We are a university group studying how paddy dries on open floors. People now turn the grain by hand rake every hour or so, in full sun, and no two people turn it alike. We need a small solar-powered raking robot that works a layer the same way each time. We will build about 20 a year for our own trials and partner farms.

It works outdoors in dry weather, in strong sun, heat and grain dust, on concrete with raised joints. An operator commands it from a phone, and routes are kept on a removable card. It must notice an obstacle ahead. One button must stop it, and releasing that button must start nothing. Battery and electronics must be reachable without tools, and nothing that opens may drop on a hand.

We have a general workshop for wood, metal and plastics, with welding and printing. Local firms offer casting, moulding, machining, sheet work, extrusions, circuit boards and finishing.

| Need | Target or limit |
|---|---|
| Strip spanned in one pass | at least 550 mm |
| Layer | 20 to 40 mm; our hand rakes drag about 20 N at 40 mm |
| Raking height, set by hand | from within 10 mm of the floor to clear of a 40 mm layer |
| Speed in grain | at least 0.3 m/s |
| Turning | within a 1.4 m circle |
| Length, width, height | 900, 750, 450 mm (car boot, door, bench) |
| Mass | 20 kg |
| Supply | 12 V, 53 W at full load |
| Running time at that load, without sun | 1 h |
| Recharge after that hour | 5 h of full sun |
| Rake caught on a joint | no damage at the drives' full pull, either way |
| Gaps at moving parts | 25 mm for fingers, ISO 13854 |
| Parts and bought work | €900 each |

---

**1. What the grain and floor ask for**

I design to 18 kg, or 177 N. Rolling through loose grain at a coefficient of 0.15 takes 26.5 N. With 20 N of rake drag, the robot must pull 46.5 N steadily. The hard case is a tooth caught on a floor joint: it takes everything the drives can pull, forward or in reverse.

**2. Wheels first, rake last**

Two driven wheels and two rear castors let the robot turn about its drive axle by running the sides in opposite directions. A steered axle needs another actuator and a wider turn. The farthest blade corner is 515 mm behind the axle and 323 mm aside, so the circle is 1.22 m.

The rake trails, so the end teeth turn most of the grain that the wheels press down. The battery lies 29 mm behind the drive axle to load the driven wheels.

**3. Teeth, not a board**

A straight board would meet all 646 mm of grain. Three round-tipped teeth meet about 280 mm at the surface of a 40 mm layer; I take the hand rakes' 20 N for them. At equal drag per width, the board takes 46 N, and with rolling 73 N. That is beyond the 60 N that the drives give at their rating. The teeth leave ridges, which further passes, offset sideways, must turn.

Two pinned drums ahead of the end teeth loosen the grain. Their pins sweep a 150 mm radius and pass 9 mm above the floor.

**4. One motor a side does two jobs**

Separate stirrer motors would add two motors and two bridges, which the €900 aim speaks against. A 37 mm gearmotor turns each stirrer directly at 110 rpm. A 10:30 chain then turns the 200 mm wheel at 37 rpm, or 0.38 m/s.

- Each wheel needs 46.5 N × 0.1 m / 2 = 2.3 N m. It gets 1.1 × 3 × 0.92 = 3.0 N m.
- The motor spends 0.84 N m on the wheel and keeps 0.26 N m for the stirrer.
- The peak is 7 N m a wheel, so a snag sees 2 × 7 / 0.1 = 140 N.
- The chain then carries 7 N m / 30.4 mm = 230 N.

Sealed pillow blocks carry both shafts, so the gearbox carries no wheel load. The wheel stands 38.7 mm outside its outer bearing. Its share of weight and peak pull, 89 N, bends the 10 mm axle to 35 MPa at that bearing. The chain bends it more: it pulls 20 mm inside the inner bearing, and 230 N makes 47 MPa there.

Motor and stirrer bearings share one plate, which slides 4 mm to set the chain without losing their alignment. An Oldham coupling takes up the remaining offset.

**5. A snag's path to the frame**

- **Tooth:** 3 mm aluminium. At the lower studs, 140 N × 113 mm gives 96 MPa. A 2 mm tooth would reach 216 MPa, above the sheet's yield of about 193 MPa.
- **Height clamp:** the blade slides on two posts and is held by wing nuts. An end-tooth snag puts 149 N on the nearer post. In reverse, with the blade lowest, its bolt sees 149 × 120.5 / 20.5 = 880 N, about 44 MPa in an M6 thread.
- **Arm:** one central 32 × 2 tube needs one row of clamps; two side arms need two rows in line. Its price is a sideways moment. The 24 N m downward and 37 N m sideways combine to 44 N m, or 33 MPa at the weld. Welded 6063 keeps about 65 MPa.
- **Frame:** welded 20 × 20 × 1 steel tube. Saddles and caps wrap the arm, and steel sleeves stop the M8 hitch bolts crushing the frame tubes.

**6. The panel is the roof**

One hour at 53 W takes 4.4 Ah. A 20 W panel gives 1.16 A × 5 h = 5.8 Ah; a 10 W panel gives half and falls short. On a mast it would add height, so it becomes the lid, 370 mm above the floor. Foil-faced foam under it shields the battery.

The box is 3 mm ASA, which stands sunlight and lets the radio signal through its walls. A moulded box would need a tool that 20 a year can't repay. Two quarter-turn latches open it by hand, and slotted friction stays brake the lid. Near closing their drag gives only 2 × 30 N × 6 mm = 0.4 N m against the lid's 5 N m, so two friction hinges of 4 N m each hold it. That torque would bend a 65 mm strip of the 3 mm wall to 41 MPa, about ASA's yield. A 3 mm aluminium brace inside the wall therefore carries each hinge down to the deck.

**7. Power, stopping and cables**

The 12 V, 9 Ah battery feeds the charge controller through a 15 A fuse. The load passes a 16 A switch to one board with a relay, two fused motor bridges, radio and card.

The stop button has two contacts: one drops the relay and the other disables the bridges. Only the start button pulls the relay in again. Both sit on the right wall, behind the wheel.

Supply leads are 1.5 mm². Each motor and encoder share one cable, plugged in behind a side cover. The panel leads have a slack loop at the hinge and an inline connector. Two ultrasonic rangers look forward from a pod.

**Making 20 a year**

No piece needs a mould or a casting pattern.

- **Frame tubes:** sawn, drilled in a jig, welded and coated; blind nuts follow the coating. Screw holes in the shell are oversize to absorb weld error.
- **Shell, blade, plates and brackets:** laser-cut and, where bent, folded with the inside radius equal to the thickness.
- **Rake tubes:** sawn, coped or slotted, and welded.
- **Saddles:** milled. **Axles, shafts and wheel hubs:** turned. **Stirrer hubs:** sawn from hexagon bar. **Drums:** sawn from PVC pipe. **Foam:** cut from self-adhesive sheet.
- **Box:** flat ASA, cut; two walls are bent hot, and tabs locate the cemented sides.
- **Pod, shrouds, slide blocks and pads:** printed in ASA.
- **Chain guards and hoods:** nylon powder, as their troughs would otherwise need supports.
- **Bought:** panel, battery, controller, gearmotors, couplings, chains, sprockets, bearings, wheels, castors, hinges, latches, switches, vents, connectors, rangers and fasteners.

**Assembly and service**

1. Weld and coat the frame; set its blind nuts.
2. Build axles and motor plates on the bench. Bolt them in, join and tension the chains, then fit hoods, guards and castors.
3. Clamp in the rake arm with its front bolt.
4. Fit side panels, wheels and stirrers, then deck and nose. The arm's rear bolt follows, down through the deck.
5. Set the hinge braces in the finished box and bolt both down; add electronics and battery.
6. Hang the lid and fix its stays from outside.
7. Hang the blade and set its height.

The nose comes off by four screws to reach the chain adjustment.

**Check against the brief**

| Target | Verdict |
|---|---|
| Strip | Met: 594 mm spanned at the surface of a 20 mm layer, against 550 mm, with ridges between teeth |
| Layer | To be tested: 46.5 N needed, or 49 N if the guards and contact bar bring the robot to 20 kg; 60 N rated before the stirrers take their share |
| Raking height | Met for the teeth: tips 5 to 45 mm above the floor, against 10 and 40 mm; missed for the stirrer pins, which stay at 9 mm: do you accept that? |
| Speed | To be tested in grain: 0.38 m/s at rated torque, but the stirrers' share is unknown |
| Turning | Met by geometry: 1.22 m of the 1.4 m allowed; in grain to be tested |
| Size | Met as modelled: 793 × 676 × 370 mm with pins turning; the guards and contact bar must fit in the 107 mm of length and 74 mm of width left |
| Mass | Not shown for the finished robot: 18 kg by estimate leaves 2 kg for the guards and contact bar, whose mass must be worked out; to be weighed |
| Supply | Missed by a little: two motors at 2.1 A plus 2.5 W of logic already make 53 W at 12 V, before the relay's coil and the converter's loss; add both, and cap the motor current to make room for them |
| Running time | Met by calculation with a new battery: the hour takes 53 Wh, and the 9 Ah battery gives 65 Wh at this discharge rate; worn to 80% it gives 52 Wh, so it must be replaced sooner; 7 Ah would save about 0.5 kg but give only about 50 Wh |
| Recharge | To be tested: 5.8 Ah offered for 4.4 Ah used, before charging losses |
| Snag | To be tested: tooth, clamp bolt and arm stay within yield by calculation; the web and the printed slide blocks have yet to be calculated |
| Finger gaps | Missed: the shaft shroud keeps 25 mm from the tread, but the drum turns 4 mm from the tyre's side, and the tyre runs 3.8 mm from the side cover; the guards below must cover both |
| Phone, card, obstacle, stop | Missed for low obstacles, which need the contact bar; hardware for the rest provided, to be tested; the encoders miss wheel slip, so how a route is kept the same each time is still to be worked out |
| Access | Met by calculation: opens without tools, and the hinges' 8 N m hold the lid's 5 N m at any angle; stay and hinge friction to be tested |
| Dry weather, sun and dust | To be tested; the rangers are unsealed, and a sealed type must replace them if dust blinds them. Heat is open: the box's temperature in full sun must be checked against the battery's limit |
| Cost | Not costed; shared motors and processes without moulds serve it, but parts and bought work must be priced against the €900 before release |

Weak spots, all still open:

- **Open stirrers:** people must keep clear while they turn, behind a rope round the floor. Fixed guards must enclose stirrers and wheels down to the layer, but a hand still fits through the 40 mm beneath, and the robot has no room for the 850 mm of distance that ISO 13857 then asks.
- **Jammed pin:** 17 N at the tip puts about 240 MPa in its 4.6 mm neck if the drum gives no support, close to yield. The neck and its thread must be made thicker.
- **Grip:** about 63% of the weight is on the driven wheels, so 46.5 N needs a friction of 0.42 on loose paddy. This must be measured, and weight moved forward if it falls short.
- **Web twist:** a snag on the middle tooth also twists the open 2 mm web by several degrees; whether it springs back is to be tested, once its stress is known; if it would yield, the web needs a thicker or closed section.
- **Castor tracks:** they fall between the teeth, so the sideways offset of further passes must be chosen to reach them.
- **Rangers:** at 342 mm high they may miss low objects. A low contact bar ahead of the stirrers must break the stop circuit.

**Hands at risk from stirrers and wheels**

The model that follows still lacks the guards and contact bar. Both must be in before release, for safety. Two things have to be worked out: how the guards let the grain through yet keep a hand out of the 40 mm beneath them, within the 2 kg left for guards and bar; and how far ahead the bar must stand for the stirrers to stop before they reach what it touches.

design.py (build123d, millimetres) builds the pieces and their assembly, and ends with product, the parts list, where each made piece names the folder of its shop programs. Its other words: bodies: what moves as one, the first standing still; joins: how the copies of a body hold; joints: a tree, each at 0 in the pose drawn; stops: copies that meet at the end of a range; loops: pins that close a linkage; couples: gears, screws, belts and cables; rolls: how it runs on the floor; cables: drawn only; order: each copy with the way it comes from, and how far; show: about six seconds of the product at work; along: threaded on before the wire is fixed; carries: the load of its use; yearly: how many are made in a year; spec: the ratings, loads, sizes and flows of such a product; drives: what moves each axis; tools: tool points with their payload. Part 1 of 4:

FILE: design.py
"""Solar grain raking robot. X runs across it, +Y is forward, the blade trails at -Y, and the floor is z = 0."""

import math

from build123d import *


SIDES = (1, -1)  # right, left
UP, DOWN, FORE, AFT = Vector(0, 0, 1), Vector(0, 0, -1), Vector(0, 1, 0), Vector(0, -1, 0)
RIGHT, LEFT = Vector(1, 0, 0), Vector(-1, 0, 0)
ON_BASE, HANGING = (Align.CENTER, Align.CENTER, Align.MIN), (Align.CENTER, Align.CENTER, Align.MAX)

# Fasteners
CLEAR = {3: 3.4, 4: 4.5, 5: 5.5, 6: 6.6, 8: 9}
LOOSE = {4: 5.5, 5: 6.6, 8: 10.5}  # holes that take up weld and bend tolerance, or the plastic box's growth in the sun
WASHER = {4: (4.3, 9, 0.8), 5: (5.3, 10, 1), 6: (6.4, 12, 1.6), 8: (8.4, 16, 1.6)}  # ISO 7089: bore, outside, thickness
NUT = {4: (7, 3.2, 5), 5: (8, 4.7, 6.2), 6: (10, 5.2, 7), 8: (13, 6.8, 9.2)}  # ISO 10511: flats, hexagon, height
CLINCH = {4: (5.4, 7.9, 2), 5: (6.4, 8.7, 2)}  # hole, body, height
STANDOFF_D, STANDOFF_H = 4.2, 8
SLEEVE_D, SLEEVE_PLAY = 12, 0.1  # crush sleeve of a hitch bolt: it drops through the tube's top wall and stands on the bottom one
RIVET_NUT = {5: (7, 12), 6: (9, 14)}  # body, length
NYLON_T, WAVE_T = 1.6, 0.5  # M6 nylon washer, and M6 wave washer DIN 137
PANEL_THREAD, PANEL_FLATS, PANEL_NUT = 16, 14, (19, 4)  # M16 x 1 with two flats, on latches and sockets; the nut's flats and height
LEAD_IN = 0.5

# Chassis
SHEET = 1.2
HALF_WIDTH, DECK_Z, SKIRT_Z, TAIL_Y = 210, 233, 75, -243
NOSE_Y, NOSE_RUN, NOSE_DROP = 306.5, 53, 43  # sloping nose
NOSE_SEAM_Y, NOSE_SCREW_Y = 180, 215  # the nose lifts off to set the chains
SKIRT_REAR_Y, SKIRT_FRONT_Y = -212, 262
ARCH_W = 60  # lets the side panel come off over the wheel's hub
WINDOW_W, WINDOW_Z = 144, 207
LEDGE_W, SEAM = 34, 0.3  # the side panels' top flange and the gap at their ends
COVER_Y, COVER_Z, COVER_D, COVER_TOP = 35, 186, 112, 42
DECK_OPENING, DECK_OPENING_Y = (250, 230), -55  # lightens the deck under the box
HATCH_D, COVER_PITCH, COVER_RISE = 74, 90, 12  # hand hole to the motor's plug, under the side cover

# Frame of 20 x 20 tube
TUBE, TUBE_WALL, TUBE_R = 20, 1, 2
WHEEL_D, BEARING_H = 200, 18
WHEEL_Y, WHEEL_Z = 137, WHEEL_D / 2
FRAME_BOTTOM = WHEEL_Z + BEARING_H
FRAME_Z, FRAME_TOP = FRAME_BOTTOM + TUBE / 2, FRAME_BOTTOM + TUBE
SIDE_RAIL_X, INNER_RAIL_X = HALF_WIDTH - SHEET - TUBE / 2, 155
REAR_MEMBER_Y, CASTOR_Y, MID_MEMBER_Y = TAIL_Y + SHEET + TUBE / 2, -145, WHEEL_Y - 55
FRONT_MEMBER_Y = NOSE_Y - SHEET - TUBE / 2
SIDE_BOLT_YS, TAIL_BOLT_X, NOSE_BOLT_X = (-190, 0, 250), 160, 60

# Castors
CASTOR_X, CASTOR_D, CASTOR_TRAIL, CASTOR_HOLES = 120, 90, 30, 46
CASTOR_PLATE, CASTOR_PLATE_T, CASTOR_TOP_T = 62, 3, 2.5
CASTOR_H = FRAME_BOTTOM - CASTOR_PLATE_T

# Drive: ANSI 25 chain, KP000 pillow blocks and a 37 mm gearmotor a side
CHAIN_PITCH, CHAIN_LINKS, CHAIN_BUSH, CHAIN_INSIDE = 6.35, 64, 3.3, 3.18
SMALL_TEETH, LARGE_TEETH, SPROCKET_T, CHAIN_CENTRES, CHAIN_X = 10, 30, 2.8, 138.2, 135
SPROCKET_HUB, SMALL_HUB_D, LARGE_HUB_D = 14, 21, 30
SMALL_PIN_D, SMALL_PIN_AT, LARGE_PIN_AT = 3, 9.5, 7  # cross pins, from the chain's plane
BEARING_HOLES, BEARING_HOLE, BEARING_FOOT, BEARING_SCREW, RING_L = 53, 7, 6, 9, 11.5
TENSION = 4  # the motor plate slides so far with motor, bearings and shaft, to set the chain
BORE, STUB_BORE, SLIP, FLAT = 10, 8, 0.02, 0.5
PLATE_T, PLATE_W, PLATE_H = 3, 72, 51
PLATE_STEP_X, PLATE_EDGE, PLATE_REAR, PLATE_FRONT, PLATE_BOLT_BACK, PLATE_BOLT_X = 110, 9, 54, 41, 45, 128
MOTOR_X, MOTOR_L, MOTOR_OFFSET, MOTOR_PCD, MOTOR_BOSS, MOTOR_SHAFT = 80, 73, 7, 31, 12, 6
MOTOR_SCREW_ANGLES = (-90, -30, 30, 90)
COUPLING_D, COUPLING_L, COUPLING_HUB = 25, 28, 9  # each shaft ends 0.5 short of the floor of its hub
COUPLING_X, COUPLING_SCREWS = CHAIN_X - SPROCKET_HUB - COUPLING_L, (COUPLING_HUB / 2, COUPLING_L - COUPLING_HUB / 2)
STIR_Z = FRAME_TOP + PLATE_T + BEARING_H
STIR_Y = WHEEL_Y + math.sqrt(CHAIN_CENTRES**2 - (STIR_Z - WHEEL_Z) ** 2)
CHAIN_RISE = math.degrees(math.asin((STIR_Z - WHEEL_Z) / CHAIN_CENTRES))
SMALL_R, LARGE_R = (CHAIN_PITCH / 2 / math.sin(math.pi / n) for n in (SMALL_TEETH, LARGE_TEETH))
HALF_WRAP = math.degrees(math.acos((LARGE_R - SMALL_R) / CHAIN_CENTRES))
GUARD_R, GUARD_WALL, GUARD_IN, GUARD_OUT, GUARD_EAR, GUARD_SLOPE = 40, 2, -19, 9.5, 3, 33
GUARD_GAP, DRAIN_W, DRAIN_PITCH = 0.5, 6, 10  # seams too narrow for a grain, and slots that let grain and water out
HOOD_R, HOOD_WALL, HOOD_IN, HOOD_TAIL_H = 24, 1.6, -48.5, 6
HOOD_SCREW_X, HOOD_SCREW_Y, INSERT_D, INSERT_L = 101, 18, 5, 8
GUARD_BOLTS = ((CHAIN_X - 4, MID_MEMBER_Y), (INNER_RAIL_X, WHEEL_Y + 53))

# Wheels
WHEEL_X, WHEEL_W, RIM_D, TREAD_LUGS = 237.5, 45, 144, 18
WEB_X, WEB_T, WHEEL_PCD, WHEEL_PILOT = 236, 4, 44, 20  # the wheel's mounting face
HUB_FLANGE_D, HUB_FLANGE_T, HUB_BOSS_D, HUB_L = 56, 8, 20, 22
CROSS_PIN_D, CROSS_PIN_AT, PIN_SINK = 4, 16, 0.6  # behind the mounting face; each pin hole is countersunk
AXLE_X = CHAIN_X - SPROCKET_HUB
HUB_PILOT = WHEEL_PILOT - 0.1
AXLE_L, AXLE_PINS = WEB_X + WEB_T - AXLE_X, (SPROCKET_HUB - LARGE_PIN_AT, WEB_X - CROSS_PIN_AT - AXLE_X)
COLLAR_D, COLLAR_ENDS = 12, (INNER_RAIL_X + RING_L - AXLE_X, SIDE_RAIL_X - RING_L - AXLE_X)  # between the two bearings' inner rings

# Stirrers
DRUM_X, DRUM_L, DRUM_D, DRUM_WALL = 264, 74, 110, 2.2
PIN_XS, PIN_ROWS, PIN_D, PIN_SWEEP, STIR_TURN = (278, 303), 3, 8, 150, 125
PIN_THREAD, PIN_THREAD_L, PIN_RELIEF_D, PIN_RELIEF_W, PIN_TIP_R = 6, 9, 4.6, 2, 3
DISC_T, STIR_HUB, STIR_HUB_L, KEY_HOLE = 3, 32, 48, 6
PIN_L, DRUM_HOLE = PIN_SWEEP - STIR_HUB / 2, PIN_D + 0.4
TOMMY_D, TOMMY_Z = 3, PIN_L - 10  # for the bar that tightens a pin
STIR_HUB_X, STIR_SCREW_X = DRUM_X + DISC_T, sum(PIN_XS) / 2
PIN_PLANES = [Plane.YZ.rotated((0, 0, 360 / PIN_ROWS * k)) for k in range(PIN_ROWS)]
SHAFT_X, SHAFT_END, STUB_FLAT, HUB_FLAT = COUPLING_X + COUPLING_L - COUPLING_HUB + 0.5, 312, 8, 12
SHAFT_L, SHAFT_PIN = SHAFT_END - SHAFT_X, CHAIN_X - SMALL_PIN_AT - SHAFT_X
STUB_L = CHAIN_X + SPROCKET_T / 2 - SHAFT_X
SHROUD_D, SHROUD_L, SHROUD_WALL = 86, 30, 2.4
SHROUD_GAP = 25  # to the tread, the ISO 13854 gap that spares a finger
SHROUD_PCD, SHROUD_ANGLES, SHAFT_HOLE = 60, (-35, 35), 15

# Rake
ARM_D, ARM_WALL, ARM_Z = 32, 2, 178
POST_X, POST_Y, POST_D, POST_WALL, POST_TOP = 232, -330, 45, 2.5, 215
POST_L, ARM_L, COPE_TRIM, VENT_D = 115, 205, 6, 6
CROSS_TUBE_L = 431
SADDLE_W, SADDLE_GAP, CAP_RISE, SPACER_D = 40, 1, 26, 16
SADDLE_RISE, HITCH_YS = ARM_Z - FRAME_TOP, (REAR_MEMBER_Y, CASTOR_Y)
SPACER_L = DECK_Z - SHEET - ARM_Z - CAP_RISE
BLADE_Y, BLADE_W, BLADE_TOP, BLADE_FLANGE, BLADE_LIP = -378, 646, 212, 24, 14
BLADE_T, TOOTH_T = 2, 3  # web and teeth
WEB_BOTTOM, WEB_TOP = 108, 205
WEB_L, WEB_FLANGE = 610, 18
END_TOOTH_W, MID_TOOTH_W, TOOTH_TIP_Z, TOOTH_TAPER, TOOTH_TIP_R = 120, 130, 5, 100, 46
END_TOOTH_X, TOOTH_SCREW_Z = (BLADE_W - END_TOOTH_W) / 2, 148
STUD_D, STUD_ZS, MID_STUD_X = 5, (120, 192), 45  # flush studs
STUD_XS = (POST_X, 2 * END_TOOTH_X - POST_X)
LIFT, CLAMP_Z = 40, 148  # height setting; the bolt stands well inside the block's seat, to hold a snag in either direction of travel
SLOT_L, SLOT_Z = LIFT + 6, CLAMP_Z + LIFT / 2 - POST_TOP
SLOT_W, SEAT_DEPTH = 8, 1.5  # wide slots and shallow seats let one end of the blade be lifted at a time
BLOCK_W, BLOCK_EAR, BLOCK_EAR_T, PAD_T = 24, 7.5, 5, 5
BLOCK_T = POST_Y - POST_D / 2 - BLADE_Y - TOOTH_T - BLADE_T

# Box and lid
BOX_HALF, BOX_H, BOX_T = 215, 106, 3
PANEL_L, PANEL_W, PANEL_H, PANEL_RIM = 535, 365, 25, 11
BOX_REAR, BOX_FRONT = -PANEL_W / 2, 172.5
FLOOR_Z, RIM_Z = DECK_Z + BOX_T, DECK_Z + BOX_H
BOX_BOLT_X, BOX_BOLT_YS = 190, (-156, 140)
TAB_L, TAB_YS = 30, (-120, 80)  # the floor's tabs, which locate the side walls while they are cemented
GASKET_T, GASKET_SQUEEZE, GASKET_W, GASKET_OUT = 6, 2, 11, 4  # soft EPDM sponge, under 30 kPa at this squeeze
SHIELD_T, SHIELD_HALF, SHIELD_REAR, SHIELD_FRONT = 6, 194, -150, 162  # foil-faced foam between the hot panel and the battery
LID_L, LID_T, LID_OPENING, LID_SCREW_X, LID_SCREW_Y = 500, 2, (364, 280), 240, 168  # frame under the panel
LAND_X, LAND_YS = 150, (-55, -15)  # the frame widens toward the rear, over the stay brackets
LID_Z = RIM_Z + GASKET_T - GASKET_SQUEEZE
PANEL_Z = LID_Z + LID_T
GLASS_T, GLASS_Z, GLASS_INSET, GLASS_ROOM, GLASS_BED, BED_SQUEEZE = 4, PANEL_H - 6.5, 4, 1.5, 1, 0.2
CELL_COLUMNS, CELL_ROWS, CELL_PITCH_X, CELL_PITCH_Y, CELL_GAP = 4, 9, 118, 36, 4
HINGE_X, HINGE_L, HINGE_LEAF, HINGE_T, HINGE_HOLES, HINGE_HOLE_AT = 179, 65, 24, 2, 40, 15
HINGE_BARREL, HINGE_PIN = 12, 6
BRACE_T, BRACE_H, BRACE_FOOT = 3, 98, 32  # takes a hinge's torque past the plastic wall; ends below the gasket and short of the shelf
HINGE_Y, HINGE_Z, LID_OPEN = BOX_REAR - 7.5, RIM_Z + 3, 100

# Stay and latch
ANGLE_T, ANGLE_W, ANGLE_FOOT, ANGLE_LEG, ANGLE_HOLES, STAY_DROP = 2, 22, 33, 24, (14, 26), 15
STAY_T, STAY_W, STAY_PLAY = 2, 15, 0.5
BUSH_BORE, BUSH_D, BUSH_COLLAR_D, BUSH_COLLAR = 4.2, 6, 10, 3
BUSH_NECK = STAY_T + STAY_PLAY
BUSH_L = BUSH_COLLAR + BUSH_NECK
SLIDER_FLATS, SLIDER_L, SLIDER_NECK, SLIDER_STEM, SLIDER_TAP, WAVE_GAP = 10, 10, 5, 15, 7.4, 0.7  # the post that a stay's slot runs on
STAY_X = BOX_HALF - BOX_T - SLIDER_L - NYLON_T - STAY_T / 2
STAY_EYE, STAY_PIN = Vector(STAY_X, -90, LID_Z - STAY_DROP), Vector(STAY_X, 10, 320)
HINGE_AXIS = Axis((0, HINGE_Y, HINGE_Z), (1, 0, 0))
STAY_OPEN = (Vector(Vertex(STAY_EYE).rotate(HINGE_AXIS, LID_OPEN)) - STAY_PIN).length
STAY_NEAR = (STAY_PIN - STAY_EYE).length - 3
STAY_ANGLE_X = STAY_X - BUSH_NECK / 2 - BUSH_COLLAR
LATCH_X, LATCH_Z, LATCH_L, LATCH_SQUARE = 150, 306, 20, 5.5
HOOK_T, HOOK_IN, HOOK_OUT, HOOK_RAMP = 2, 18, 26, 5
KEEPER_XS, KEEPER_Y, KEEPER_PLAY = [s * LATCH_X + ANGLE_T / 2 for s in SIDES], BOX_FRONT - LATCH_L - HOOK_T / 2, 2.5

# Sensor pod
POD_L, POD_DEPTH, POD_Y, POD_TOP = 160, 22, 239, 355
POD_H, POD_Z = 50, POD_TOP - 13  # the rangers' height; their plugs hang in the room below them
POD_WALL, POD_SCREWS, POD_CABLE_Z = 2, ((-71, 5), (71, 5), (-71, -28), (71, -28)), -5
BRACKET_T, BRACKET_Z, BRACKET_FOOT, BRACKET_SCREW_X, BRACKET_SCREW_Z = 2, POD_TOP - POD_H - 4, 24, 55, 287
RANGER_X, RANGER_CANS, RANGER_CAN_D, RANGER_CAN_L = 41, 26, 16, 12  # HC-SR04
RANGER_BOARD, RANGER_HOLES, RANGER_PLUG = (45, 20), ((-20.3, -8), (20.3, 8)), (10.2, 14, 2.54)  # the plug fits its right-angle header
RANGER_HEADER = RANGER_CAN_L + 1.6 + 4

# Electrics in the box
BATTERY, BATTERY_Y, BATTERY_TAB_X, BATTERY_TAB_ZS = (151, 94, 65), 108, -60, (10, 55)  # 12 V 9 Ah, on its side
CLEAT_L, CLEAT_W, CLEAT_HOLE, STRAP_PLAY = 100, 6, 8.5, 1.5  # strap and cleats take a battery 3 longer or wider
STRAP_W, STRAP_FOOT, FOAM_T, FOAM_SQUEEZE = 40, 22, 6, 2
STRAP_X = BATTERY[0] / 2 + STRAP_PLAY + SHEET
STRAP_SCREW_X, STRAP_H = STRAP_X + 13, BATTERY[2] - BOX_T + FOAM_T - FOAM_SQUEEZE + SHEET
SHELF_X, SHELF_Y, SHELF_L, SHELF_W, SHELF_RISE, SHELF_FOOT, SHELF_EDGE = -15, -66, 296, 160, 10, 16, 9
SHELF_TOP = FLOOR_Z + SHELF_RISE + SHEET
CHARGER_X, CHARGER_Y, CHARGER, CHARGER_HOLES, CHARGER_LUG = -105, -92, (102, 95, 38), (92, 85), 4
TERMINAL_PITCH, TERMINAL_Y, TERMINAL_Z = 9.5, 42, 14
FUSE_X, FUSE_Y, FUSE_L, FUSE_HOLES, FUSE_LUG, FUSE_WIRE_Z = -20, -2, 32, 46, 3, 16
BOARD_X, BOARD_Y, BOARD_L, BOARD_W, BOARD_T, BOARD_CORNER = 55, -85, 140, 100, 1.6, 3
BOARD_HOLES = [(x, y) for x in (-65, 0, 65) for y in (-45, 45)]
BOARD_Z = SHELF_TOP - SHEET + STANDOFF_H
XT30, VH, XH = (5, 5.2, 20), (3.96, 8.5, 16.5), (2.5, 5.8, 10)  # plugs: pitch, depth, mated height
POWER_AT, MOTOR_ATS, ENCODER_ATS = (-54, 42), ((30, 42), (-12, 42)), ((50, 42), (-30, 42))
STOP_AT, START_AT, SENSOR_AT = (-57, -6), (-41, -6), (-46, -42)
RADIO_AT, CARD_AT, HEADER_H = (28, -32), (28, -10), 11
SOCKET_X, SOCKET_Y, SOCKET_ROOM = 160, COVER_Y, 26  # motor sockets in the floor, each behind its side cover
SOCKET_L, SOCKET_BACK, PLUG_L, PLUG_THREAD = 16, 10, 38, 7
SENSOR_SOCKET_X, SENSOR_SOCKET_Z = -104, 292
VENT_THREAD, VENT_BORE, VENT_Y, VENT_ZS = 20, 14, 120, (258, 314)  # air comes in low on the right and leaves high on the left
CONTROL_Z, STOP_Y, START_Y, SWITCH_Y = 280, -118, -70, -30  # on the right wall, behind the wheel and far from the stirrers
STOP_D, STOP_DEPTH, START_D, START_DEPTH, SWITCH_HOLE, SWITCH_DEPTH = 22, 42, 12, 20, (19.2, 12.9), 17
JUNCTION_X, JUNCTION_Y, JUNCTION = -120, -70, (60, 50, 16)
HOLE_PLAY = 0.3
BATTERY_TAB_L, RECEPTACLE_L = 8, 20
TIE_RISE, LEAD_TIE_D, LEAD_TIE_X, LEAD_TIE_Y = 2.5, 6.4, -70, -161
CONNECTOR_D, CONNECTOR_L, CONNECTOR_Z = 15, 56, 298


def polar(radius, angle):
    return radius * math.cos(math.radians(angle)), radius * math.sin(math.radians(angle))


def corners(x, y, length, width):
    return [(x + i * length / 2, y + k * width / 2) for i in SIDES for k in SIDES]


BOX_BOLTS = [(s * BOX_BOLT_X, y) for s in SIDES for y in BOX_BOLT_YS]
NOSE_SCREWS = [(s * BOX_BOLT_X, NOSE_SCREW_Y) for s in SIDES]
SHELF_SCREWS = corners(SHELF_X, SHELF_Y, SHELF_L + SHELF_FOOT, SHELF_W - 2 * SHELF_EDGE)
STRAP_SCREWS = [(s * STRAP_SCREW_X, BATTERY_Y) for s in SIDES]
FLOOR_SOCKETS = [(s * SOCKET_X, SOCKET_Y) for s in SIDES]
PLATE_BOLTS = [(SIDE_RAIL_X, STIR_Y - PLATE_BOLT_BACK), (INNER_RAIL_X, STIR_Y - PLATE_BOLT_BACK), (PLATE_BOLT_X, FRONT_MEMBER_Y)]
CHARGER_SCREWS = corners(CHARGER_X, CHARGER_Y, *CHARGER_HOLES)
FUSE_SCREWS = [(FUSE_X + s * FUSE_HOLES / 2, FUSE_Y) for s in SIDES]
BOARD_SCREWS = [(BOARD_X + x, BOARD_Y + y) for x, y in BOARD_HOLES]
LID_SCREWS = corners(0, 0, 2 * LID_SCREW_X, 2 * LID_SCREW_Y)
ANGLE_SCREWS = [(s * (STAY_ANGLE_X - back), STAY_EYE.Y) for s in SIDES for back in ANGLE_HOLES] + [(x - back, KEEPER_Y) for x in KEEPER_XS for back in ANGLE_HOLES]
HINGE_SCREW_XS = [s * HINGE_X + k * HINGE_HOLES / 2 for s in SIDES for k in SIDES]
COVER_SCREWS = [(COVER_Y + k * COVER_PITCH / 2, COVER_Z + COVER_RISE) for k in SIDES]
SHROUD_SCREWS = [(STIR_Y + y, STIR_Z + z) for y, z in (polar(SHROUD_PCD / 2, CHAIN_RISE + a) for a in SHROUD_ANGLES)]
MOTOR_HOLES = [(MOTOR_OFFSET + up, side) for up, side in (polar(MOTOR_PCD / 2, a) for a in MOTOR_SCREW_ANGLES)]
BLOCK_STUDS, END_STUDS, CENTRE_STUDS = ([(s * x, z) for s in SIDES for z in STUD_ZS] for x in (*STUD_XS, MID_STUD_X))
BLADE_STUDS = BLOCK_STUDS + END_STUDS + CENTRE_STUDS

# Frame tubes: their two ends, the sleeves' places, and the rivet nuts' holes as (place, wall, thread). Rails count from the wheel axle.
# A side rail is drilled through both flanks, so that it serves either side.
DRIVE_NUTS = [*((k * BEARING_HOLES / 2, DOWN, 6) for k in SIDES), (STIR_Y - PLATE_BOLT_BACK - WHEEL_Y, UP, 6)]
RAIL_END, SPAN = FRONT_MEMBER_Y + TUBE / 2 - WHEEL_Y, SIDE_RAIL_X - TUBE / 2
SIDE_RAIL = (TAIL_Y + SHEET - WHEEL_Y, RAIL_END, [], DRIVE_NUTS + [(y - WHEEL_Y, wall, 5) for y in SIDE_BOLT_YS for wall in (AFT, FORE)])
INNER_RAIL = (MID_MEMBER_Y + TUBE / 2 - WHEEL_Y, RAIL_END, [], DRIVE_NUTS + [(GUARD_BOLTS[1][1] - WHEEL_Y, DOWN, 5)])
HITCH_MEMBER = (-SPAN, SPAN, [0], [(s * TAIL_BOLT_X, AFT, 5) for s in SIDES])
MID_MEMBER = (-SPAN, SPAN, [], [(s * GUARD_BOLTS[0][0], DOWN, 5) for s in SIDES])
FRONT_MEMBER = (TUBE / 2 - INNER_RAIL_X, INNER_RAIL_X - TUBE / 2, [], [nut for s in SIDES for nut in ((s * NOSE_BOLT_X, FORE, 5), (s * PLATE_BOLT_X, UP, 6))])


# ---------------------------------------------------------------- sketches that several pieces share


def folded(points, t):
    """Section of a folded sheet. One face runs through the points, the metal lies to its left, and the inside radius is t."""
    near = [Vector(p) for p in points]
    lefts = [UP.cross(b - a).normalized() for a, b in zip(near, near[1:])]
    mitres = [lefts[0], *((a + b) / (1 + a.dot(b)) for a, b in zip(lefts, lefts[1:])), lefts[-1]]
    far = [p + mitre * t for p, mitre in zip(near, mitres)]
    with BuildSketch() as section:
        Polygon(*near, *reversed(far), align=None)
        for k in range(1, len(near) - 1):
            inner, outer = (far[k], near[k]) if lefts[k - 1].cross(lefts[k]).Z > 0 else (near[k], far[k])
            fillet(section.vertices().sort_by_distance(inner)[0], t)
            fillet(section.vertices().sort_by_distance(outer)[0], 2 * t)
    return section.sketch


def holes(points, d, plane=Plane.XY):
    """Circles on a plane, to be extruded as holes."""
    with BuildSketch(plane) as pattern:
        with Locations(*points):
            Circle(d / 2)
    return pattern.sketch


def turned(*points):
    """Half section (radius, z) of a round piece, to be revolved about Z."""
    with BuildSketch(Plane.XZ) as section:
        Polygon(*points, align=None)
    return section.sketch


def sector(radius, start, end):
    with BuildSketch() as wedge:
        with BuildLine():
            Polyline(polar(radius, start), (0, 0), polar(radius, end))
            CenterArc((0, 0), radius, start, end - start)
        make_face()
    return wedge.sketch


def double_d(points, plane=Plane.XY, play=HOLE_PLAY):
    """Cut-outs with two flats along x, which keep a latch or socket from turning."""
    with BuildSketch() as one_hole:
        Circle((PANEL_THREAD + play) / 2)
        Rectangle(2 * PANEL_THREAD, PANEL_FLATS + play / 2, mode=Mode.INTERSECT)
    with BuildSketch(plane) as pattern:
        with Locations(*points):
            add(one_hole.sketch)
    return pattern.sketch


def pin_hole(d, z, outside):
    """The room of a cross pin's hole along X, countersunk at both mouths of a shaft or hub of that diameter."""
    mouth, sink = outside / 2, d / 2 + PIN_SINK
    with BuildPart() as room:
        with BuildSketch(Plane.XY.offset(z)):
            Polygon((0, 0), (mouth + 1, 0), (mouth + 1, sink + 1), (mouth - PIN_SINK, d / 2), (0, d / 2), align=None)
            mirror(about=Plane.YZ)
        revolve(axis=Axis((0, 0, z), RIGHT))
    return room.part


CUT = dict(both=True, mode=Mode.SUBTRACT)


# ---------------------------------------------------------------- frame and shell


def frame_tube(start, end, sleeves, rivet_nuts):
    with BuildPart() as tube:
        with BuildSketch(Plane.YZ.offset(start)):
            RectangleRounded(TUBE, TUBE, TUBE_R)
            RectangleRounded(TUBE - 2 * TUBE_WALL, TUBE - 2 * TUBE_WALL, TUBE_R - TUBE_WALL, mode=Mode.SUBTRACT)
        extrude(amount=end - start)
        for x in sleeves:
            extrude(holes([(x, 0)], SLEEVE_D + SLEEVE_PLAY), TUBE, mode=Mode.SUBTRACT)
            extrude(holes([(x, 0)], CLEAR[8]), -TUBE, mode=Mode.SUBTRACT)
        for x, wall, d in rivet_nuts:
            extrude(holes([(x, 0)], RIVET_NUT[d][0], Plane((0, 0, 0), RIGHT, wall)), TUBE, mode=Mode.SUBTRACT)
    return tube.part


def make_side_rail():
    return frame_tube(*SIDE_RAIL)


def make_inner_rail():
    return frame_tube(*INNER_RAIL)


def make_hitch_member():
    return frame_tube(*HITCH_MEMBER)


def make_mid_member():
    return frame_tube(*MID_MEMBER)


def make_front_member():
    return frame_tube(*FRONT_MEMBER)


def make_castor_plate():
    with BuildPart() as plate:
        with BuildSketch():
            RectangleRounded(CASTOR_PLATE, CASTOR_PLATE, 6)
            Circle(CASTOR_PLATE / 4, mode=Mode.SUBTRACT)  # room for the head of the castor's king pin
            with GridLocations(CASTOR_HOLES, CASTOR_HOLES, 2, 2):
                Circle(CLEAR[6] / 2, mode=Mode.SUBTRACT)
        extrude(amount=CASTOR_PLATE_T)
    return plate.part


def make_deck():
    """Deck and rear wall in one strip; z = 0 is the deck's top."""
    foot = FRAME_BOTTOM - DECK_Z
    with BuildPart() as deck:
        with BuildSketch(Plane.YZ):
            add(folded([(NOSE_SEAM_Y - SEAM, 0), (TAIL_Y, 0), (TAIL_Y, foot)], SHEET))
        extrude(amount=HALF_WIDTH, both=True)
        with BuildSketch(Plane.XZ.offset(-TAIL_Y)):  # window for the rake arm
            with Locations((0, foot)):
                RectangleRounded(WINDOW_W, 2 * (WINDOW_Z - FRAME_BOTTOM), 4)
        extrude(amount=2 * SHEET, **CUT)
        extrude(holes([(s * TAIL_BOLT_X, FRAME_Z - DECK_Z) for s in SIDES], LOOSE[5], Plane.XZ.offset(-TAIL_Y)), 2 * SHEET, **CUT)
        extrude(holes([(0, REAR_MEMBER_Y)], LOOSE[8]), 2 * SHEET, **CUT)
        with BuildSketch():
            with Locations((0, DECK_OPENING_Y)):
                RectangleRounded(*DECK_OPENING, 20)
        extrude(amount=2 * SHEET, **CUT)
        for points, d in ((BOX_BOLTS, LOOSE[5]), (FLOOR_SOCKETS, SOCKET_ROOM), (SHELF_SCREWS, CLINCH[4][0]), (STRAP_SCREWS, CLINCH[5][0])):
            extrude(holes(points, d), 2 * SHEET, **CUT)  # under the box
    return deck.part


def make_nose():
    """Covers both drives, and comes off by four screws; z = 0 is the deck's top."""
    with BuildPart() as nose:
        with BuildSketch(Plane.YZ):
            add(folded([(NOSE_Y, FRAME_BOTTOM - DECK_Z), (NOSE_Y, -NOSE_DROP), (NOSE_Y - NOSE_RUN, 0), (NOSE_SEAM_Y, 0)], SHEET))
        extrude(amount=HALF_WIDTH, both=True)
        extrude(holes([(s * NOSE_BOLT_X, FRAME_Z - DECK_Z) for s in SIDES], LOOSE[5], Plane.XZ.offset(-NOSE_Y)), 2 * SHEET, **CUT)
        extrude(holes(NOSE_SCREWS, LOOSE[5]), 2 * SHEET, **CUT)
    return nose.part


def make_right_panel():
    """x = 0 is the outer face and z = 0 the deck's top."""
    rear, front, relief = TAIL_Y + SHEET + SEAM, NOSE_Y - SHEET - SEAM, 4 * SHEET
    skirt, foot, knee = SKIRT_Z - DECK_Z, FRAME_BOTTOM - DECK_Z, -NOSE_DROP - SHEET
    ledge_rear, ledge_front = TAIL_Y + 3 * SHEET, NOSE_Y - NOSE_RUN - 2 * SHEET
    wall = Plane.YZ.shift_origin((0, 0, -DECK_Z))
    with BuildPart() as panel:
        with BuildSketch(Plane.XZ):
            add(folded([(0, skirt), (0, -SHEET), (-LEDGE_W, -SHEET)], SHEET))
        extrude(amount=NOSE_Y, both=True)
        with BuildSketch(Plane.YZ):
            slope_top = front - (-knee - relief) * NOSE_RUN / NOSE_DROP
            Polygon((rear, foot), (SKIRT_REAR_Y, skirt), (SKIRT_FRONT_Y, skirt), (front, foot), (front, knee), (slope_top, -relief), (ledge_front, -relief),
                    (ledge_front, 0), (ledge_rear, 0), (ledge_rear, -relief), (rear, -relief), align=None)
        extrude(amount=2 * LEDGE_W, both=True, mode=Mode.INTERSECT)
        with BuildSketch(wall):
            SlotCenterPoint((WHEEL_Y, SKIRT_Z), (WHEEL_Y, WHEEL_Z), ARCH_W)
        extrude(amount=2 * SHEET, **CUT)
        extrude(holes([(STIR_Y, STIR_Z)], SHAFT_HOLE, wall), 2 * SHEET, **CUT)
        extrude(holes([(COVER_Y, COVER_Z)], HATCH_D, wall), 2 * SHEET, **CUT)
        extrude(holes([(y, FRAME_Z) for y in SIDE_BOLT_YS], LOOSE[5], wall), 2 * SHEET, **CUT)
        extrude(holes(COVER_SCREWS + SHROUD_SCREWS, CLINCH[4][0], wall), 2 * SHEET, **CUT)
        extrude(holes([(BOX_BOLT_X - HALF_WIDTH, y) for y in (*BOX_BOLT_YS, NOSE_SCREW_Y)], CLINCH[5][0]), 3 * SHEET, **CUT)
    return panel.part


def make_left_panel():
    with BuildPart() as panel:
        add(make_right_panel())
        mirror(about=Plane.YZ, mode=Mode.REPLACE)
    return panel.part


def make_side_cover():
    with BuildPart() as cover:
        with BuildSketch() as outline:
            Circle(COVER_D / 2)
            split(bisect_by=Plane.XZ.offset(-COVER_TOP))
            fillet(outline.vertices().group_by(Axis.Y)[-1], 6)
            with Locations((0, COVER_RISE)), GridLocations(COVER_PITCH, 0, 2, 1):
                Circle(CLEAR[4] / 2, mode=Mode.SUBTRACT)
        extrude(amount=SHEET)
    return cover.part


# ---------------------------------------------------------------- drives; round pieces have z outward and their flat toward +x


def make_motor_plate():
    """Carries the right gearmotor and, on four studs, the stirrer's bearings, so they stay in line while it slides. x = 0 is the gearmotor's face."""
    axis_z, step, end = PLATE_T + BEARING_H, PLATE_STEP_X - MOTOR_X, SIDE_RAIL_X + PLATE_EDGE - MOTOR_X
    *rear, front = [(x - MOTOR_X, y - STIR_Y) for x, y in PLATE_BOLTS]
    with BuildPart() as plate:
        with BuildSketch(Plane.XZ):
            add(folded([(0, PLATE_H), (0, 0), (end, 0)], PLATE_T))
        extrude(amount=PLATE_W / 2, both=True)
        chamfer(plate.edges().filter_by(Axis.X).group_by(Axis.Z)[-1], 18)
        with BuildSketch(), Locations(((step + end) / 2, (PLATE_FRONT - PLATE_REAR) / 2)):
            RectangleRounded(end - step, PLATE_FRONT + PLATE_REAR, 3)
        extrude(amount=PLATE_T)
        extrude(holes([(0, axis_z)], MOTOR_BOSS + HOLE_PLAY, Plane.YZ), 2 * PLATE_T, **CUT)  # pilot for the gearbox's boss
        extrude(holes([(side, axis_z + up) for up, side in MOTOR_HOLES], CLEAR[3], Plane.YZ), 2 * PLATE_T, **CUT)
        with BuildSketch():
            with Locations(*[(x - MOTOR_X, k * BEARING_HOLES / 2) for x in (SIDE_RAIL_X, INNER_RAIL_X) for k in SIDES]):
                Circle(6 / 2)  # for M6 flush studs
            with Locations(*rear):
                SlotCenterToCenter(TENSION, CLEAR[6], rotation=90)
            SlotCenterPoint((front[0], PLATE_FRONT), (front[0], front[1] - TENSION / 2), CLEAR[6])
            with Locations(*[(HOOD_SCREW_X - MOTOR_X, k * HOOD_SCREW_Y) for k in SIDES]):
                Circle(CLEAR[4] / 2)
            with Locations((CHAIN_X - MOTOR_X, -13)):  # way for the chain
                RectangleRounded(14, 30, 3)
            with Locations(((SIDE_RAIL_X + INNER_RAIL_X) / 2 - MOTOR_X, (PLATE_FRONT - PLATE_REAR) / 2)):  # lightens it between the rails
                RectangleRounded(22, 65, 6)
        extrude(amount=2 * PLATE_T, **CUT)
    return plate.part


def make_left_motor_plate():
    with BuildPart() as plate:
        add(make_motor_plate())
        mirror(about=Plane.YZ, mode=Mode.REPLACE)
    return plate.part


def make_half_axle():
    """The collar takes the side load both ways. Sprocket and hub, pushed flush with its ends, meet their pin holes."""
    r, collar, c, (low, high) = (BORE - SLIP) / 2, COLLAR_D / 2, LEAD_IN, COLLAR_ENDS
    with BuildPart() as axle:
        revolve(turned((0, 0), (r - c, 0), (r, c), (r, low), (collar, low), (collar, high), (r, high), (r, AXLE_L - c), (r - c, AXLE_L), (0, AXLE_L)))
        for z in AXLE_PINS:
            add(pin_hole(CROSS_PIN_D, z, BORE), mode=Mode.SUBTRACT)
    return axle.part


def make_stirrer_shaft():
    r, stub, c = (BORE - SLIP) / 2, (STUB_BORE - SLIP) / 2, LEAD_IN
    with BuildPart() as shaft:
        revolve(turned((0, 0), (stub - c, 0), (stub, c), (stub, STUB_L), (r, STUB_L), (r, SHAFT_L - c), (r - c, SHAFT_L), (0, SHAFT_L)))
        with Locations((STUB_BORE - FLAT, 0, 0)):
            Box(STUB_BORE, STUB_BORE, STUB_FLAT, align=ON_BASE, mode=Mode.SUBTRACT)
        with Locations((BORE - FLAT, 0, STIR_SCREW_X - SHAFT_X)):
            Box(BORE, BORE, HUB_FLAT, mode=Mode.SUBTRACT)
        add(pin_hole(SMALL_PIN_D, SHAFT_PIN, STUB_BORE), mode=Mode.SUBTRACT)
    return shaft.part


def make_wheel_hub():
    """z = 0 is the face that the wheel bolts to."""
    bore, boss, flange, pilot, c = BORE / 2, HUB_BOSS_D / 2, HUB_FLANGE_D / 2, HUB_PILOT / 2, LEAD_IN
    with BuildPart() as hub:
        revolve(turned((bore, -HUB_L), (boss, -HUB_L), (boss, -HUB_FLANGE_T), (flange, -HUB_FLANGE_T), (flange, 0), (pilot, 0), (pilot, WEB_T), (bore, WEB_T)))
        rims = hub.edges().filter_by(GeomType.CIRCLE)
        chamfer(rims.group_by(Axis.Z)[0] + rims.group_by(Axis.Z)[-1] + rims.group_by(SortBy.RADIUS)[-1], c)
        with PolarLocations(WHEEL_PCD / 2, 4, 45):
            Hole(5 / 2)  # M5
        add(pin_hole(CROSS_PIN_D, -CROSS_PIN_AT, HUB_BOSS_D), mode=Mode.SUBTRACT)
    return hub.part


def guard_profile(radius, top):
    """Side view of the trough: round the large sprocket and up under the chain's lower run, to beyond its way through the motor plate."""
    leave = GUARD_SLOPE - 90
    y, z = polar(radius, leave)
    with BuildSketch() as profile:
        with BuildLine():
            Polyline((y, z), (y + (top - z) / math.tan(math.radians(leave + 90)), top), (-radius, top), (-radius, 0))
            CenterArc((0, 0), radius, 180, 180 + leave)
        make_face()
    return profile.sketch


def make_right_guard():
    """The origin lies on the wheel axle, in the chain's plane."""
    (rear_x, rear_y), (side_x, side_y) = bolts = [(x - CHAIN_X, y - WHEEL_Y) for x, y in GUARD_BOLTS]
    ear, ear_plane, top = 18, Plane.XY.offset(BEARING_H - GUARD_EAR), FRAME_TOP - WHEEL_Z - GUARD_GAP
    housing, foot = (INNER_RAIL_X - half - GUARD_GAP - CHAIN_X for half in (6.5, 8))
    with BuildPart() as guard:
        with BuildSketch(Plane.YZ.offset(GUARD_IN)):
            add(guard_profile(GUARD_R, top))
        extrude(amount=GUARD_OUT - GUARD_IN)
        with BuildSketch(ear_plane):
            with Locations((rear_x, rear_y + 6)):
                RectangleRounded(ear, ear + 12, 3)
            with Locations((side_x - 3, side_y)):
                RectangleRounded(ear + 6, ear, 3)
        extrude(amount=GUARD_EAR)
        with BuildSketch(Plane.YZ.offset(GUARD_IN + GUARD_WALL)):
            add(guard_profile(GUARD_R - GUARD_WALL, top + 1))
        extrude(amount=GUARD_OUT - GUARD_IN - 2 * GUARD_WALL, mode=Mode.SUBTRACT)
        for reach, high in ((housing, BEARING_H - BEARING_FOOT - GUARD_GAP), (foot, BEARING_H - GUARD_GAP)):  # a lip closes the axle's notch against the pillow block
            with BuildSketch(Plane.YZ.offset(GUARD_OUT)), Locations((0, high)):
                Rectangle(SHAFT_HOLE + 4 * GUARD_WALL, high + SHAFT_HOLE / 2 + 2 * GUARD_WALL, align=(Align.CENTER, Align.MAX))
            extrude(amount=reach - GUARD_OUT)
        with BuildSketch(Plane.YZ.offset(GUARD_OUT)):  # notch for the axle
            SlotCenterPoint((0, GUARD_R), (0, 0), SHAFT_HOLE)
        extrude(amount=2 * GUARD_WALL, **CUT)
        with BuildSketch(Plane.XY.offset(-GUARD_R)), Locations(((GUARD_IN + GUARD_OUT) / 2, 0)), GridLocations(0, DRAIN_PITCH, 1, 3):
            Rectangle(GUARD_OUT - GUARD_IN - 2 * GUARD_WALL, DRAIN_W)
        extrude(amount=3 * GUARD_WALL, mode=Mode.SUBTRACT)
        extrude(holes(bolts, LOOSE[5], ear_plane), 2 * GUARD_EAR, **CUT)
    return guard.part


def make_left_guard():
    with BuildPart() as guard:
        add(make_right_guard())
        mirror(about=Plane.YZ, mode=Mode.REPLACE)
    return guard.part


def hood_profiles(inset):
    """Side views of the hood over the chain's upper run, and of its tunnel over the coupling."""
    radius, base, leave = HOOD_R - inset, -BEARING_H - PLATE_T - inset, CHAIN_RISE + HALF_WRAP
    tail, low = WHEEL_Y - GUARD_R - STIR_Y + inset, HOOD_TAIL_H - BEARING_H - inset
    y, z = polar(radius, leave)
    with BuildSketch() as run:
        with BuildLine():
            CenterArc((0, 0), radius, 0, leave)
            Polyline((y, z), (y + (low - z) / math.tan(math.radians(leave + 90)), low), (tail, low), (tail, base), (radius, base), (radius, 0))
        make_face()
    with BuildSketch() as tunnel:
        with BuildLine():
            CenterArc((0, 0), radius, 0, 180)
            Polyline((-radius, 0), (-radius, base), (radius, base), (radius, 0))
        make_face()
    return run.sketch, tunnel.sketch


def make_right_hood():
    """Stands on the motor plate and, behind it, reaches down to the guard; the origin lies on the stirrer shaft, in the chain's plane."""
    base, screws = Plane.XY.offset(-BEARING_H), [(HOOD_SCREW_X - CHAIN_X, k * HOOD_SCREW_Y) for k in SIDES]
    with BuildPart() as hood:
        for inset, mode in ((0, Mode.ADD), (HOOD_WALL, Mode.SUBTRACT)):
            for profile, start in zip(hood_profiles(inset), (GUARD_IN + inset, HOOD_IN)):
                with BuildSketch(Plane.YZ.offset(start)):
                    add(profile)
                extrude(amount=GUARD_OUT - inset - start, mode=mode)
        with BuildSketch(base), Locations((0, -PLATE_REAR - SEAM)):  # room for the plate
            Rectangle(-2 * HOOD_IN, PLATE_REAR + PLATE_FRONT, align=(Align.CENTER, Align.MIN))
        extrude(amount=-PLATE_T, mode=Mode.SUBTRACT)
        with BuildSketch(Plane.YZ.offset(GUARD_OUT)):  # notch for the shaft
            SlotCenterPoint((0, -HOOD_R), (0, 0), SHAFT_HOLE)
        extrude(amount=2 * HOOD_WALL, **CUT)
        extrude(holes(screws, 2 * INSERT_D, base), INSERT_L + 3)
        extrude(holes(screws, INSERT_D, base), INSERT_L + 1, mode=Mode.SUBTRACT)
    return hood.part


def make_left_hood():
    with BuildPart() as hood:
        add(make_right_hood())
        mirror(about=Plane.YZ, mode=Mode.REPLACE)
    return hood.part


def make_shroud():
    """Hood over the stirrer shaft, cut back from the tyre, which lies toward -x."""
    screws = [polar(SHROUD_PCD / 2, a) for a in SHROUD_ANGLES]
    with BuildPart() as shroud:
        for inset, height, mode in ((0, SHROUD_L, Mode.ADD), (SHROUD_WALL, SHROUD_L - SHROUD_WALL, Mode.SUBTRACT)):
            radius, clear = SHROUD_D / 2 - inset, WHEEL_D / 2 + SHROUD_GAP + inset
            x = (clear**2 - radius**2 - CHAIN_CENTRES**2) / (2 * CHAIN_CENTRES)
            y = math.sqrt(radius**2 - x**2)
            with BuildSketch() as outline:
                with BuildLine():
                    ThreePointArc((x, -y), (radius, 0), (x, y))
                    ThreePointArc((x, y), (clear - CHAIN_CENTRES, 0), (x, -y))
                make_face()
                fillet(outline.vertices(), 5 - inset)
            extrude(amount=height, mode=mode)
        extrude(holes(screws, 10), SHROUD_L)
        extrude(holes(screws, CLEAR[4]), SHROUD_L, mode=Mode.SUBTRACT)
        extrude(holes([(0, 0)], SHAFT_HOLE), SHROUD_L, mode=Mode.SUBTRACT)
    return shroud.part


def make_stirrer_hub():
    """A length of hexagon bar, with a row of pins on every other flat."""
    with BuildPart() as hub:
        with BuildSketch():
            RegularPolygon(STIR_HUB / 2, 6, major_radius=False, rotation=30)
        extrude(amount=STIR_HUB_L)
        Hole(BORE / 2)
        chamfer(hub.edges().filter_by(GeomType.CIRCLE), LEAD_IN)
        for plane in PIN_PLANES:
            extrude(holes([(0, x - STIR_HUB_X) for x in PIN_XS], PIN_THREAD, plane), STIR_HUB, mode=Mode.SUBTRACT)  # M6
        extrude(holes([(0, STIR_SCREW_X - STIR_HUB_X)], 5, Plane.YZ), STIR_HUB, mode=Mode.SUBTRACT)  # M5
    return hub.part


def make_drum():
    with BuildPart() as drum:
        Cylinder(DRUM_D / 2, DRUM_L, rotation=(0, 0, 45), align=ON_BASE)
        Cylinder(DRUM_D / 2 - DRUM_WALL, DRUM_L, rotation=(0, 0, 45), align=ON_BASE, mode=Mode.SUBTRACT)
        for plane in PIN_PLANES:
            extrude(holes([(0, x - DRUM_X) for x in PIN_XS], DRUM_HOLE, plane), DRUM_D, mode=Mode.SUBTRACT)
        extrude(holes([(0, STIR_SCREW_X - DRUM_X)], KEY_HOLE, Plane.YZ), DRUM_D, mode=Mode.SUBTRACT)  # for the hexagon key
    return drum.part


def make_drum_disc():
    with BuildPart() as disc:
        with BuildSketch():
            Circle(DRUM_D / 2 - DRUM_WALL - 0.2)
            Circle((BORE + HOLE_PLAY) / 2, mode=Mode.SUBTRACT)
        extrude(amount=DISC_T)
    return disc.part


def make_stirrer_pin():
    """z = 0 is the shoulder that seats on the hub."""
    thread, relief, length = PIN_THREAD / 2, PIN_RELIEF_D / 2, PIN_L
    with BuildPart() as pin:
        revolve(turned((0, -PIN_THREAD_L), (relief, -PIN_THREAD_L), (thread, thread - relief - PIN_THREAD_L), (thread, -PIN_RELIEF_W), (relief, -PIN_RELIEF_W),
                       (relief, 0), (PIN_D / 2, 0), (PIN_D / 2, length), (0, length)))
        fillet(pin.edges().sort_by(Axis.Z)[-1], PIN_TIP_R)
        extrude(holes([(0, TOMMY_Z)], TOMMY_D, Plane.XZ), PIN_D, **CUT)
    return pin.part


# ---------------------------------------------------------------- rake


def arm_clamp(rise, bolt_hole=CLEAR[8]):
    """Half of a clamp that wraps the arm all round, so that its bolt can't flatten the tube."""
    with BuildPart() as half:
        Box(SADDLE_W, TUBE, rise - SADDLE_GAP / 2, align=ON_BASE)
        extrude(holes([(0, rise)], ARM_D, Plane.XZ), TUBE, **CUT)
        Hole(bolt_hole / 2)
    return half.part


def make_saddle():
    return arm_clamp(SADDLE_RISE)


def make_saddle_cap():
    return arm_clamp(CAP_RISE)


def make_front_cap():
    """Tapped, as it lies under the box and its bolt comes from below."""
    return arm_clamp(CAP_RISE, 8)  # M8


def make_deck_spacer():
    with BuildPart() as spacer:
        Cylinder(SPACER_D / 2, SPACER_L, align=ON_BASE)
        Hole(CLEAR[8] / 2)
    return spacer.part


def make_arm():
    """The origin lies on the cross tube's axis."""
    with BuildPart() as arm:
        with BuildSketch(Plane.XZ.offset(-COPE_TRIM)):
            Circle(ARM_D / 2)
            Circle(ARM_D / 2 - ARM_WALL, mode=Mode.SUBTRACT)
        extrude(amount=COPE_TRIM - ARM_L)
        extrude(holes([(0, 0)], ARM_D, Plane.YZ), ARM_D, **CUT)
        extrude(holes([(0, y - POST_Y) for y in HITCH_YS], CLEAR[8]), ARM_D, **CUT)
    return arm.part


def make_cross_tube():
    with BuildPart() as tube:
        with BuildSketch(Plane.YZ):
            Circle(ARM_D / 2)
            Circle(ARM_D / 2 - ARM_WALL, mode=Mode.SUBTRACT)
        extrude(amount=CROSS_TUBE_L / 2, both=True)
        extrude(holes([(s * POST_X, 0) for s in SIDES], POST_D), ARM_D, **CUT)
        extrude(holes([(0, 0)], VENT_D, Plane.XZ), -ARM_D, mode=Mode.SUBTRACT)  # weld vent into the arm
    return tube.part


def make_post():
    """z = 0 is the top. The ends of the slot stop the blade."""
    with BuildPart() as post:
        Cylinder(POST_D / 2, POST_L, align=HANGING)
        Hole(POST_D / 2 - POST_WALL)
        with BuildSketch(Plane.XZ):
            with Locations((0, SLOT_Z)):
                SlotOverall(SLOT_L, SLOT_W, rotation=90)
        extrude(amount=POST_D, **CUT)
    return post.part


def make_slide_block():
    """Lies on the web at z = 0, with y up along the post and the clamp bolt at the origin."""
    low, high = (z - CLAMP_Z for z in STUD_ZS)
    with BuildPart() as block:
        with BuildSketch():
            with Locations((0, (low + high) / 2)):
                RectangleRounded(BLOCK_W, high - low + 2 * BLOCK_EAR, 4)
        extrude(amount=BLOCK_EAR_T)
        with Locations((0, (low + high) / 2)):
            Box(BLOCK_W, high - low - 2 * BLOCK_EAR, BLOCK_T + SEAT_DEPTH, align=ON_BASE)
        extrude(holes([(0, BLOCK_T + POST_D / 2)], POST_D, Plane.XZ), POST_L, **CUT)
        with Locations((0, low), (0, high)):
            Hole(CLEAR[5] / 2)
        Hole(CLEAR[6] / 2)
        with BuildSketch():  # keeps the bolt's head from turning
            RegularPolygon(10.4 / 2, 6, major_radius=False)
        extrude(amount=4.4, mode=Mode.SUBTRACT)
    return block.part


def make_clamp_pad():
    with BuildPart() as pad:
        with BuildSketch():
            RectangleRounded(BLOCK_W, BLOCK_W, 3)
        extrude(amount=PAD_T + 3)
        extrude(holes([(0, PAD_T + POST_D / 2)], POST_D, Plane.XZ), BLOCK_W, **CUT)
        Hole(SLOT_W / 2)
    return pad.part


def tooth_outline(width):
    """Rear view of a tooth below z = 0: straight sides that sweep in to a round tip."""
    half, tip = width / 2, TOOTH_TIP_Z - BLADE_TOP
    shoulder, centre = tip + TOOTH_TAPER, Vector(0, tip + TOOTH_TIP_R)
    flank = ((TOOTH_TAPER - TOOTH_TIP_R) ** 2 + half**2 - TOOTH_TIP_R**2) / (2 * (half - TOOTH_TIP_R))
    meet = centre + (centre - Vector(half - flank, shoulder)).normalized() * TOOTH_TIP_R
    with BuildSketch() as outline:
        with BuildLine():
            Polyline((-half, shoulder), (-half, 1), (half, 1), (half, shoulder))
            RadiusArc((half, shoulder), meet, flank)
            ThreePointArc(meet, (0, tip), (-meet.X, meet.Y))
            RadiusArc((-meet.X, meet.Y), (-half, shoulder), flank)
        make_face()
    return outline.sketch


TOOTH_SECTION = [(BLADE_FLANGE, 0), (0, 0), (0, -BLADE_TOP)]  # y = 0 is the rear face, z = 0 the top


def make_end_tooth():
    with BuildPart() as tooth:
        with BuildSketch(Plane.YZ):
            add(folded(TOOTH_SECTION, TOOTH_T))
        extrude(amount=END_TOOTH_W, both=True)
        with BuildSketch(Plane.XZ):
            add(tooth_outline(END_TOOTH_W))
        extrude(amount=2 * BLADE_FLANGE, both=True, mode=Mode.INTERSECT)
        extrude(holes([(x - END_TOOTH_X, z - BLADE_TOP) for x in STUD_XS for z in STUD_ZS], STUD_D, Plane.XZ), 2 * TOOTH_T, **CUT)
    return tooth.part


def make_centre_tooth():
    """The middle tooth, whose top flange caps the web between the end teeth."""
    with BuildPart() as tooth:
        with BuildSketch(Plane.YZ):
            add(folded(TOOTH_SECTION, TOOTH_T))
        extrude(amount=BLADE_W / 2, both=True)
        with BuildSketch(Plane.XZ) as outline:
            add(tooth_outline(MID_TOOTH_W))
            with Locations((0, 1)):
                Rectangle(BLADE_W - 2 * END_TOOTH_W - 2 * SEAM, BLADE_LIP + 1, align=(Align.CENTER, Align.MAX))
            fillet(outline.vertices().filter_by(lambda v: abs(v.Y + BLADE_LIP) < 0.1), 3)
        extrude(amount=2 * BLADE_FLANGE, both=True, mode=Mode.INTERSECT)
        extrude(holes([(x, z - BLADE_TOP) for x, z in CENTRE_STUDS], STUD_D, Plane.XZ), 2 * TOOTH_T, **CUT)
        extrude(holes([(0, TOOTH_SCREW_Z - BLADE_TOP)], CLEAR[5], Plane.XZ), 2 * TOOTH_T, **CUT)
    return tooth.part

def make_blade_web():
    """y = 0 is the rear face and z = 0 the lower edge, whose fold backs the middle tooth against a snag."""
    with BuildPart() as web:
        with BuildSketch(Plane.YZ):
            add(folded([(0, WEB_TOP - WEB_BOTTOM), (0, 0), (WEB_FLANGE, 0)], BLADE_T))
        extrude(amount=WEB_L / 2, both=True)
        extrude(holes([(x, z - WEB_BOTTOM) for x, z in (*BLADE_STUDS, (0, TOOTH_SCREW_Z))], CLEAR[5], Plane.XZ), 2 * BLADE_T, **CUT)
    return web.part


# ---------------------------------------------------------------- box, lid and what they carry


def make_box_tray():
    """Rear wall, floor and front wall; z = 0 is the underside."""
    rear, front = (Plane.XZ.offset(-y).shift_origin((0, y, -DECK_Z)) for y in (BOX_REAR, BOX_FRONT))
    with BuildPart() as tray:
        with BuildSketch(Plane.YZ):
            add(folded([(BOX_REAR, BOX_H), (BOX_REAR, 0), (BOX_FRONT, 0), (BOX_FRONT, BOX_H)], BOX_T))
        extrude(amount=BOX_HALF - BOX_T, both=True)
        with BuildSketch(), Locations(*[(0, y) for y in TAB_YS]):
            Rectangle(2 * BOX_HALF, TAB_L)
        extrude(amount=BOX_T)
        extrude(holes([(x, HINGE_Z - HINGE_HOLE_AT) for x in HINGE_SCREW_XS], CLEAR[4], rear), 2 * BOX_T, **CUT)
        for points, d in ((BOX_BOLTS, LOOSE[5]), (SHELF_SCREWS, LOOSE[4]), (STRAP_SCREWS, LOOSE[5])):
            extrude(holes(points, d), 2 * BOX_T, **CUT)
        extrude(double_d(FLOOR_SOCKETS), 2 * BOX_T, **CUT)
        extrude(double_d([*((s * LATCH_X, LATCH_Z) for s in SIDES), (SENSOR_SOCKET_X, SENSOR_SOCKET_Z)], front), 2 * BOX_T, **CUT)
        extrude(holes([(s * BRACKET_SCREW_X, BRACKET_SCREW_Z) for s in SIDES], CLEAR[4], front), 2 * BOX_T, **CUT)
    return tray.part


def box_wall(vent_z):
    """x runs forward, and y up from the deck."""
    with BuildPart() as wall:
        with BuildSketch() as outline:
            with Locations((BOX_REAR, 0)):
                Rectangle(BOX_FRONT - BOX_REAR, BOX_H, align=(Align.MIN, Align.MIN))
            fillet(outline.vertices().group_by(Axis.Y)[0], 2 * BOX_T)
            with Locations(*[(y, 0) for y in TAB_YS]):
                Rectangle(TAB_L + HOLE_PLAY, 2 * BOX_T, mode=Mode.SUBTRACT)
        extrude(amount=BOX_T)
        for y, z, d in ((VENT_Y, vent_z, VENT_THREAD + HOLE_PLAY), (STAY_PIN.Y, STAY_PIN.Z, CLEAR[4])):
            with Locations((y, z - DECK_Z)):
                Hole(d / 2)
    return wall.part


def make_side_wall():
    return box_wall(VENT_ZS[1])


def make_switch_wall():
    """The right wall, with the stop button, the start button and a 19 x 13 rocker switch."""
    with BuildPart() as wall:
        add(box_wall(VENT_ZS[0]))
        with BuildSketch(), Locations((0, CONTROL_Z - DECK_Z)):
            for y, d in ((STOP_Y, STOP_D), (START_Y, START_D)):
                with Locations((y, 0)):
                    Circle((d + HOLE_PLAY) / 2)
            with Locations((SWITCH_Y, 0)):
                Rectangle(*SWITCH_HOLE)
        extrude(amount=BOX_T, mode=Mode.SUBTRACT)
    return wall.part


def make_lid_frame():
    half, end = (size / 2 for size in LID_OPENING)
    side = [(LAND_X, -end), (LAND_X, LAND_YS[0]), (half, LAND_YS[1]), (half, end)]
    with BuildSketch() as opening:
        Polygon(*side, *((-x, y) for x, y in reversed(side)), align=None)
        fillet(opening.vertices(), 20)
    with BuildPart() as frame:
        with BuildSketch():
            RectangleRounded(LID_L, PANEL_W, 3)
            add(opening.sketch, mode=Mode.SUBTRACT)
            with Locations(*LID_SCREWS, *ANGLE_SCREWS):
                Circle(CLEAR[4] / 2, mode=Mode.SUBTRACT)
        extrude(amount=LID_T)
    return frame.part


def make_gasket():
    length, width = 2 * (BOX_HALF + GASKET_OUT), BOX_FRONT - BOX_REAR + GASKET_OUT
    with BuildPart() as gasket:
        with BuildSketch():
            with Locations((0, BOX_REAR + width / 2)):
                RectangleRounded(length, width, 3)
                RectangleRounded(length - 2 * GASKET_W, width - 2 * GASKET_W, 3, mode=Mode.SUBTRACT)
        extrude(amount=GASKET_T)
    return gasket.part


def make_heat_shield():
    """Stuck under the lid frame with its foil down, and notched for the angles and the panel's leads."""
    notch = (ANGLE_FOOT + 4, ANGLE_W + 4)
    with BuildPart() as shield:
        with BuildSketch():
            with Locations((0, (SHIELD_REAR + SHIELD_FRONT) / 2)):
                RectangleRounded(2 * SHIELD_HALF, SHIELD_FRONT - SHIELD_REAR, 6)
            with Locations(*[(s * (STAY_ANGLE_X - ANGLE_FOOT / 2), STAY_EYE.Y) for s in SIDES]):
                RectangleRounded(*notch, 2, mode=Mode.SUBTRACT)
            with Locations(*[(x - ANGLE_FOOT / 2, KEEPER_Y) for x in KEEPER_XS]):
                RectangleRounded(*notch, 2, mode=Mode.SUBTRACT)
            with Locations((JUNCTION_X + 8, SHIELD_REAR)):
                RectangleRounded(56, 76, 6, mode=Mode.SUBTRACT)
        extrude(amount=SHIELD_T)
    return shield.part


def lid_angle():
    """Angle that hangs under the lid: foot toward -x at z = 0, leg down at x = 0."""
    with BuildPart() as angle:
        with BuildSketch(Plane.XZ):
            add(folded([(0, -ANGLE_LEG), (0, 0), (-ANGLE_FOOT, 0)], ANGLE_T))
        extrude(amount=ANGLE_W / 2, both=True)
        fillet(angle.edges().filter_by(Axis.X).group_by(Axis.Z)[0] + angle.edges().filter_by(Axis.Z).group_by(Axis.X)[0], 3)
        with Locations(*[(-back, 0) for back in ANGLE_HOLES]):
            Hole(CLEAR[4] / 2)
    return angle.part
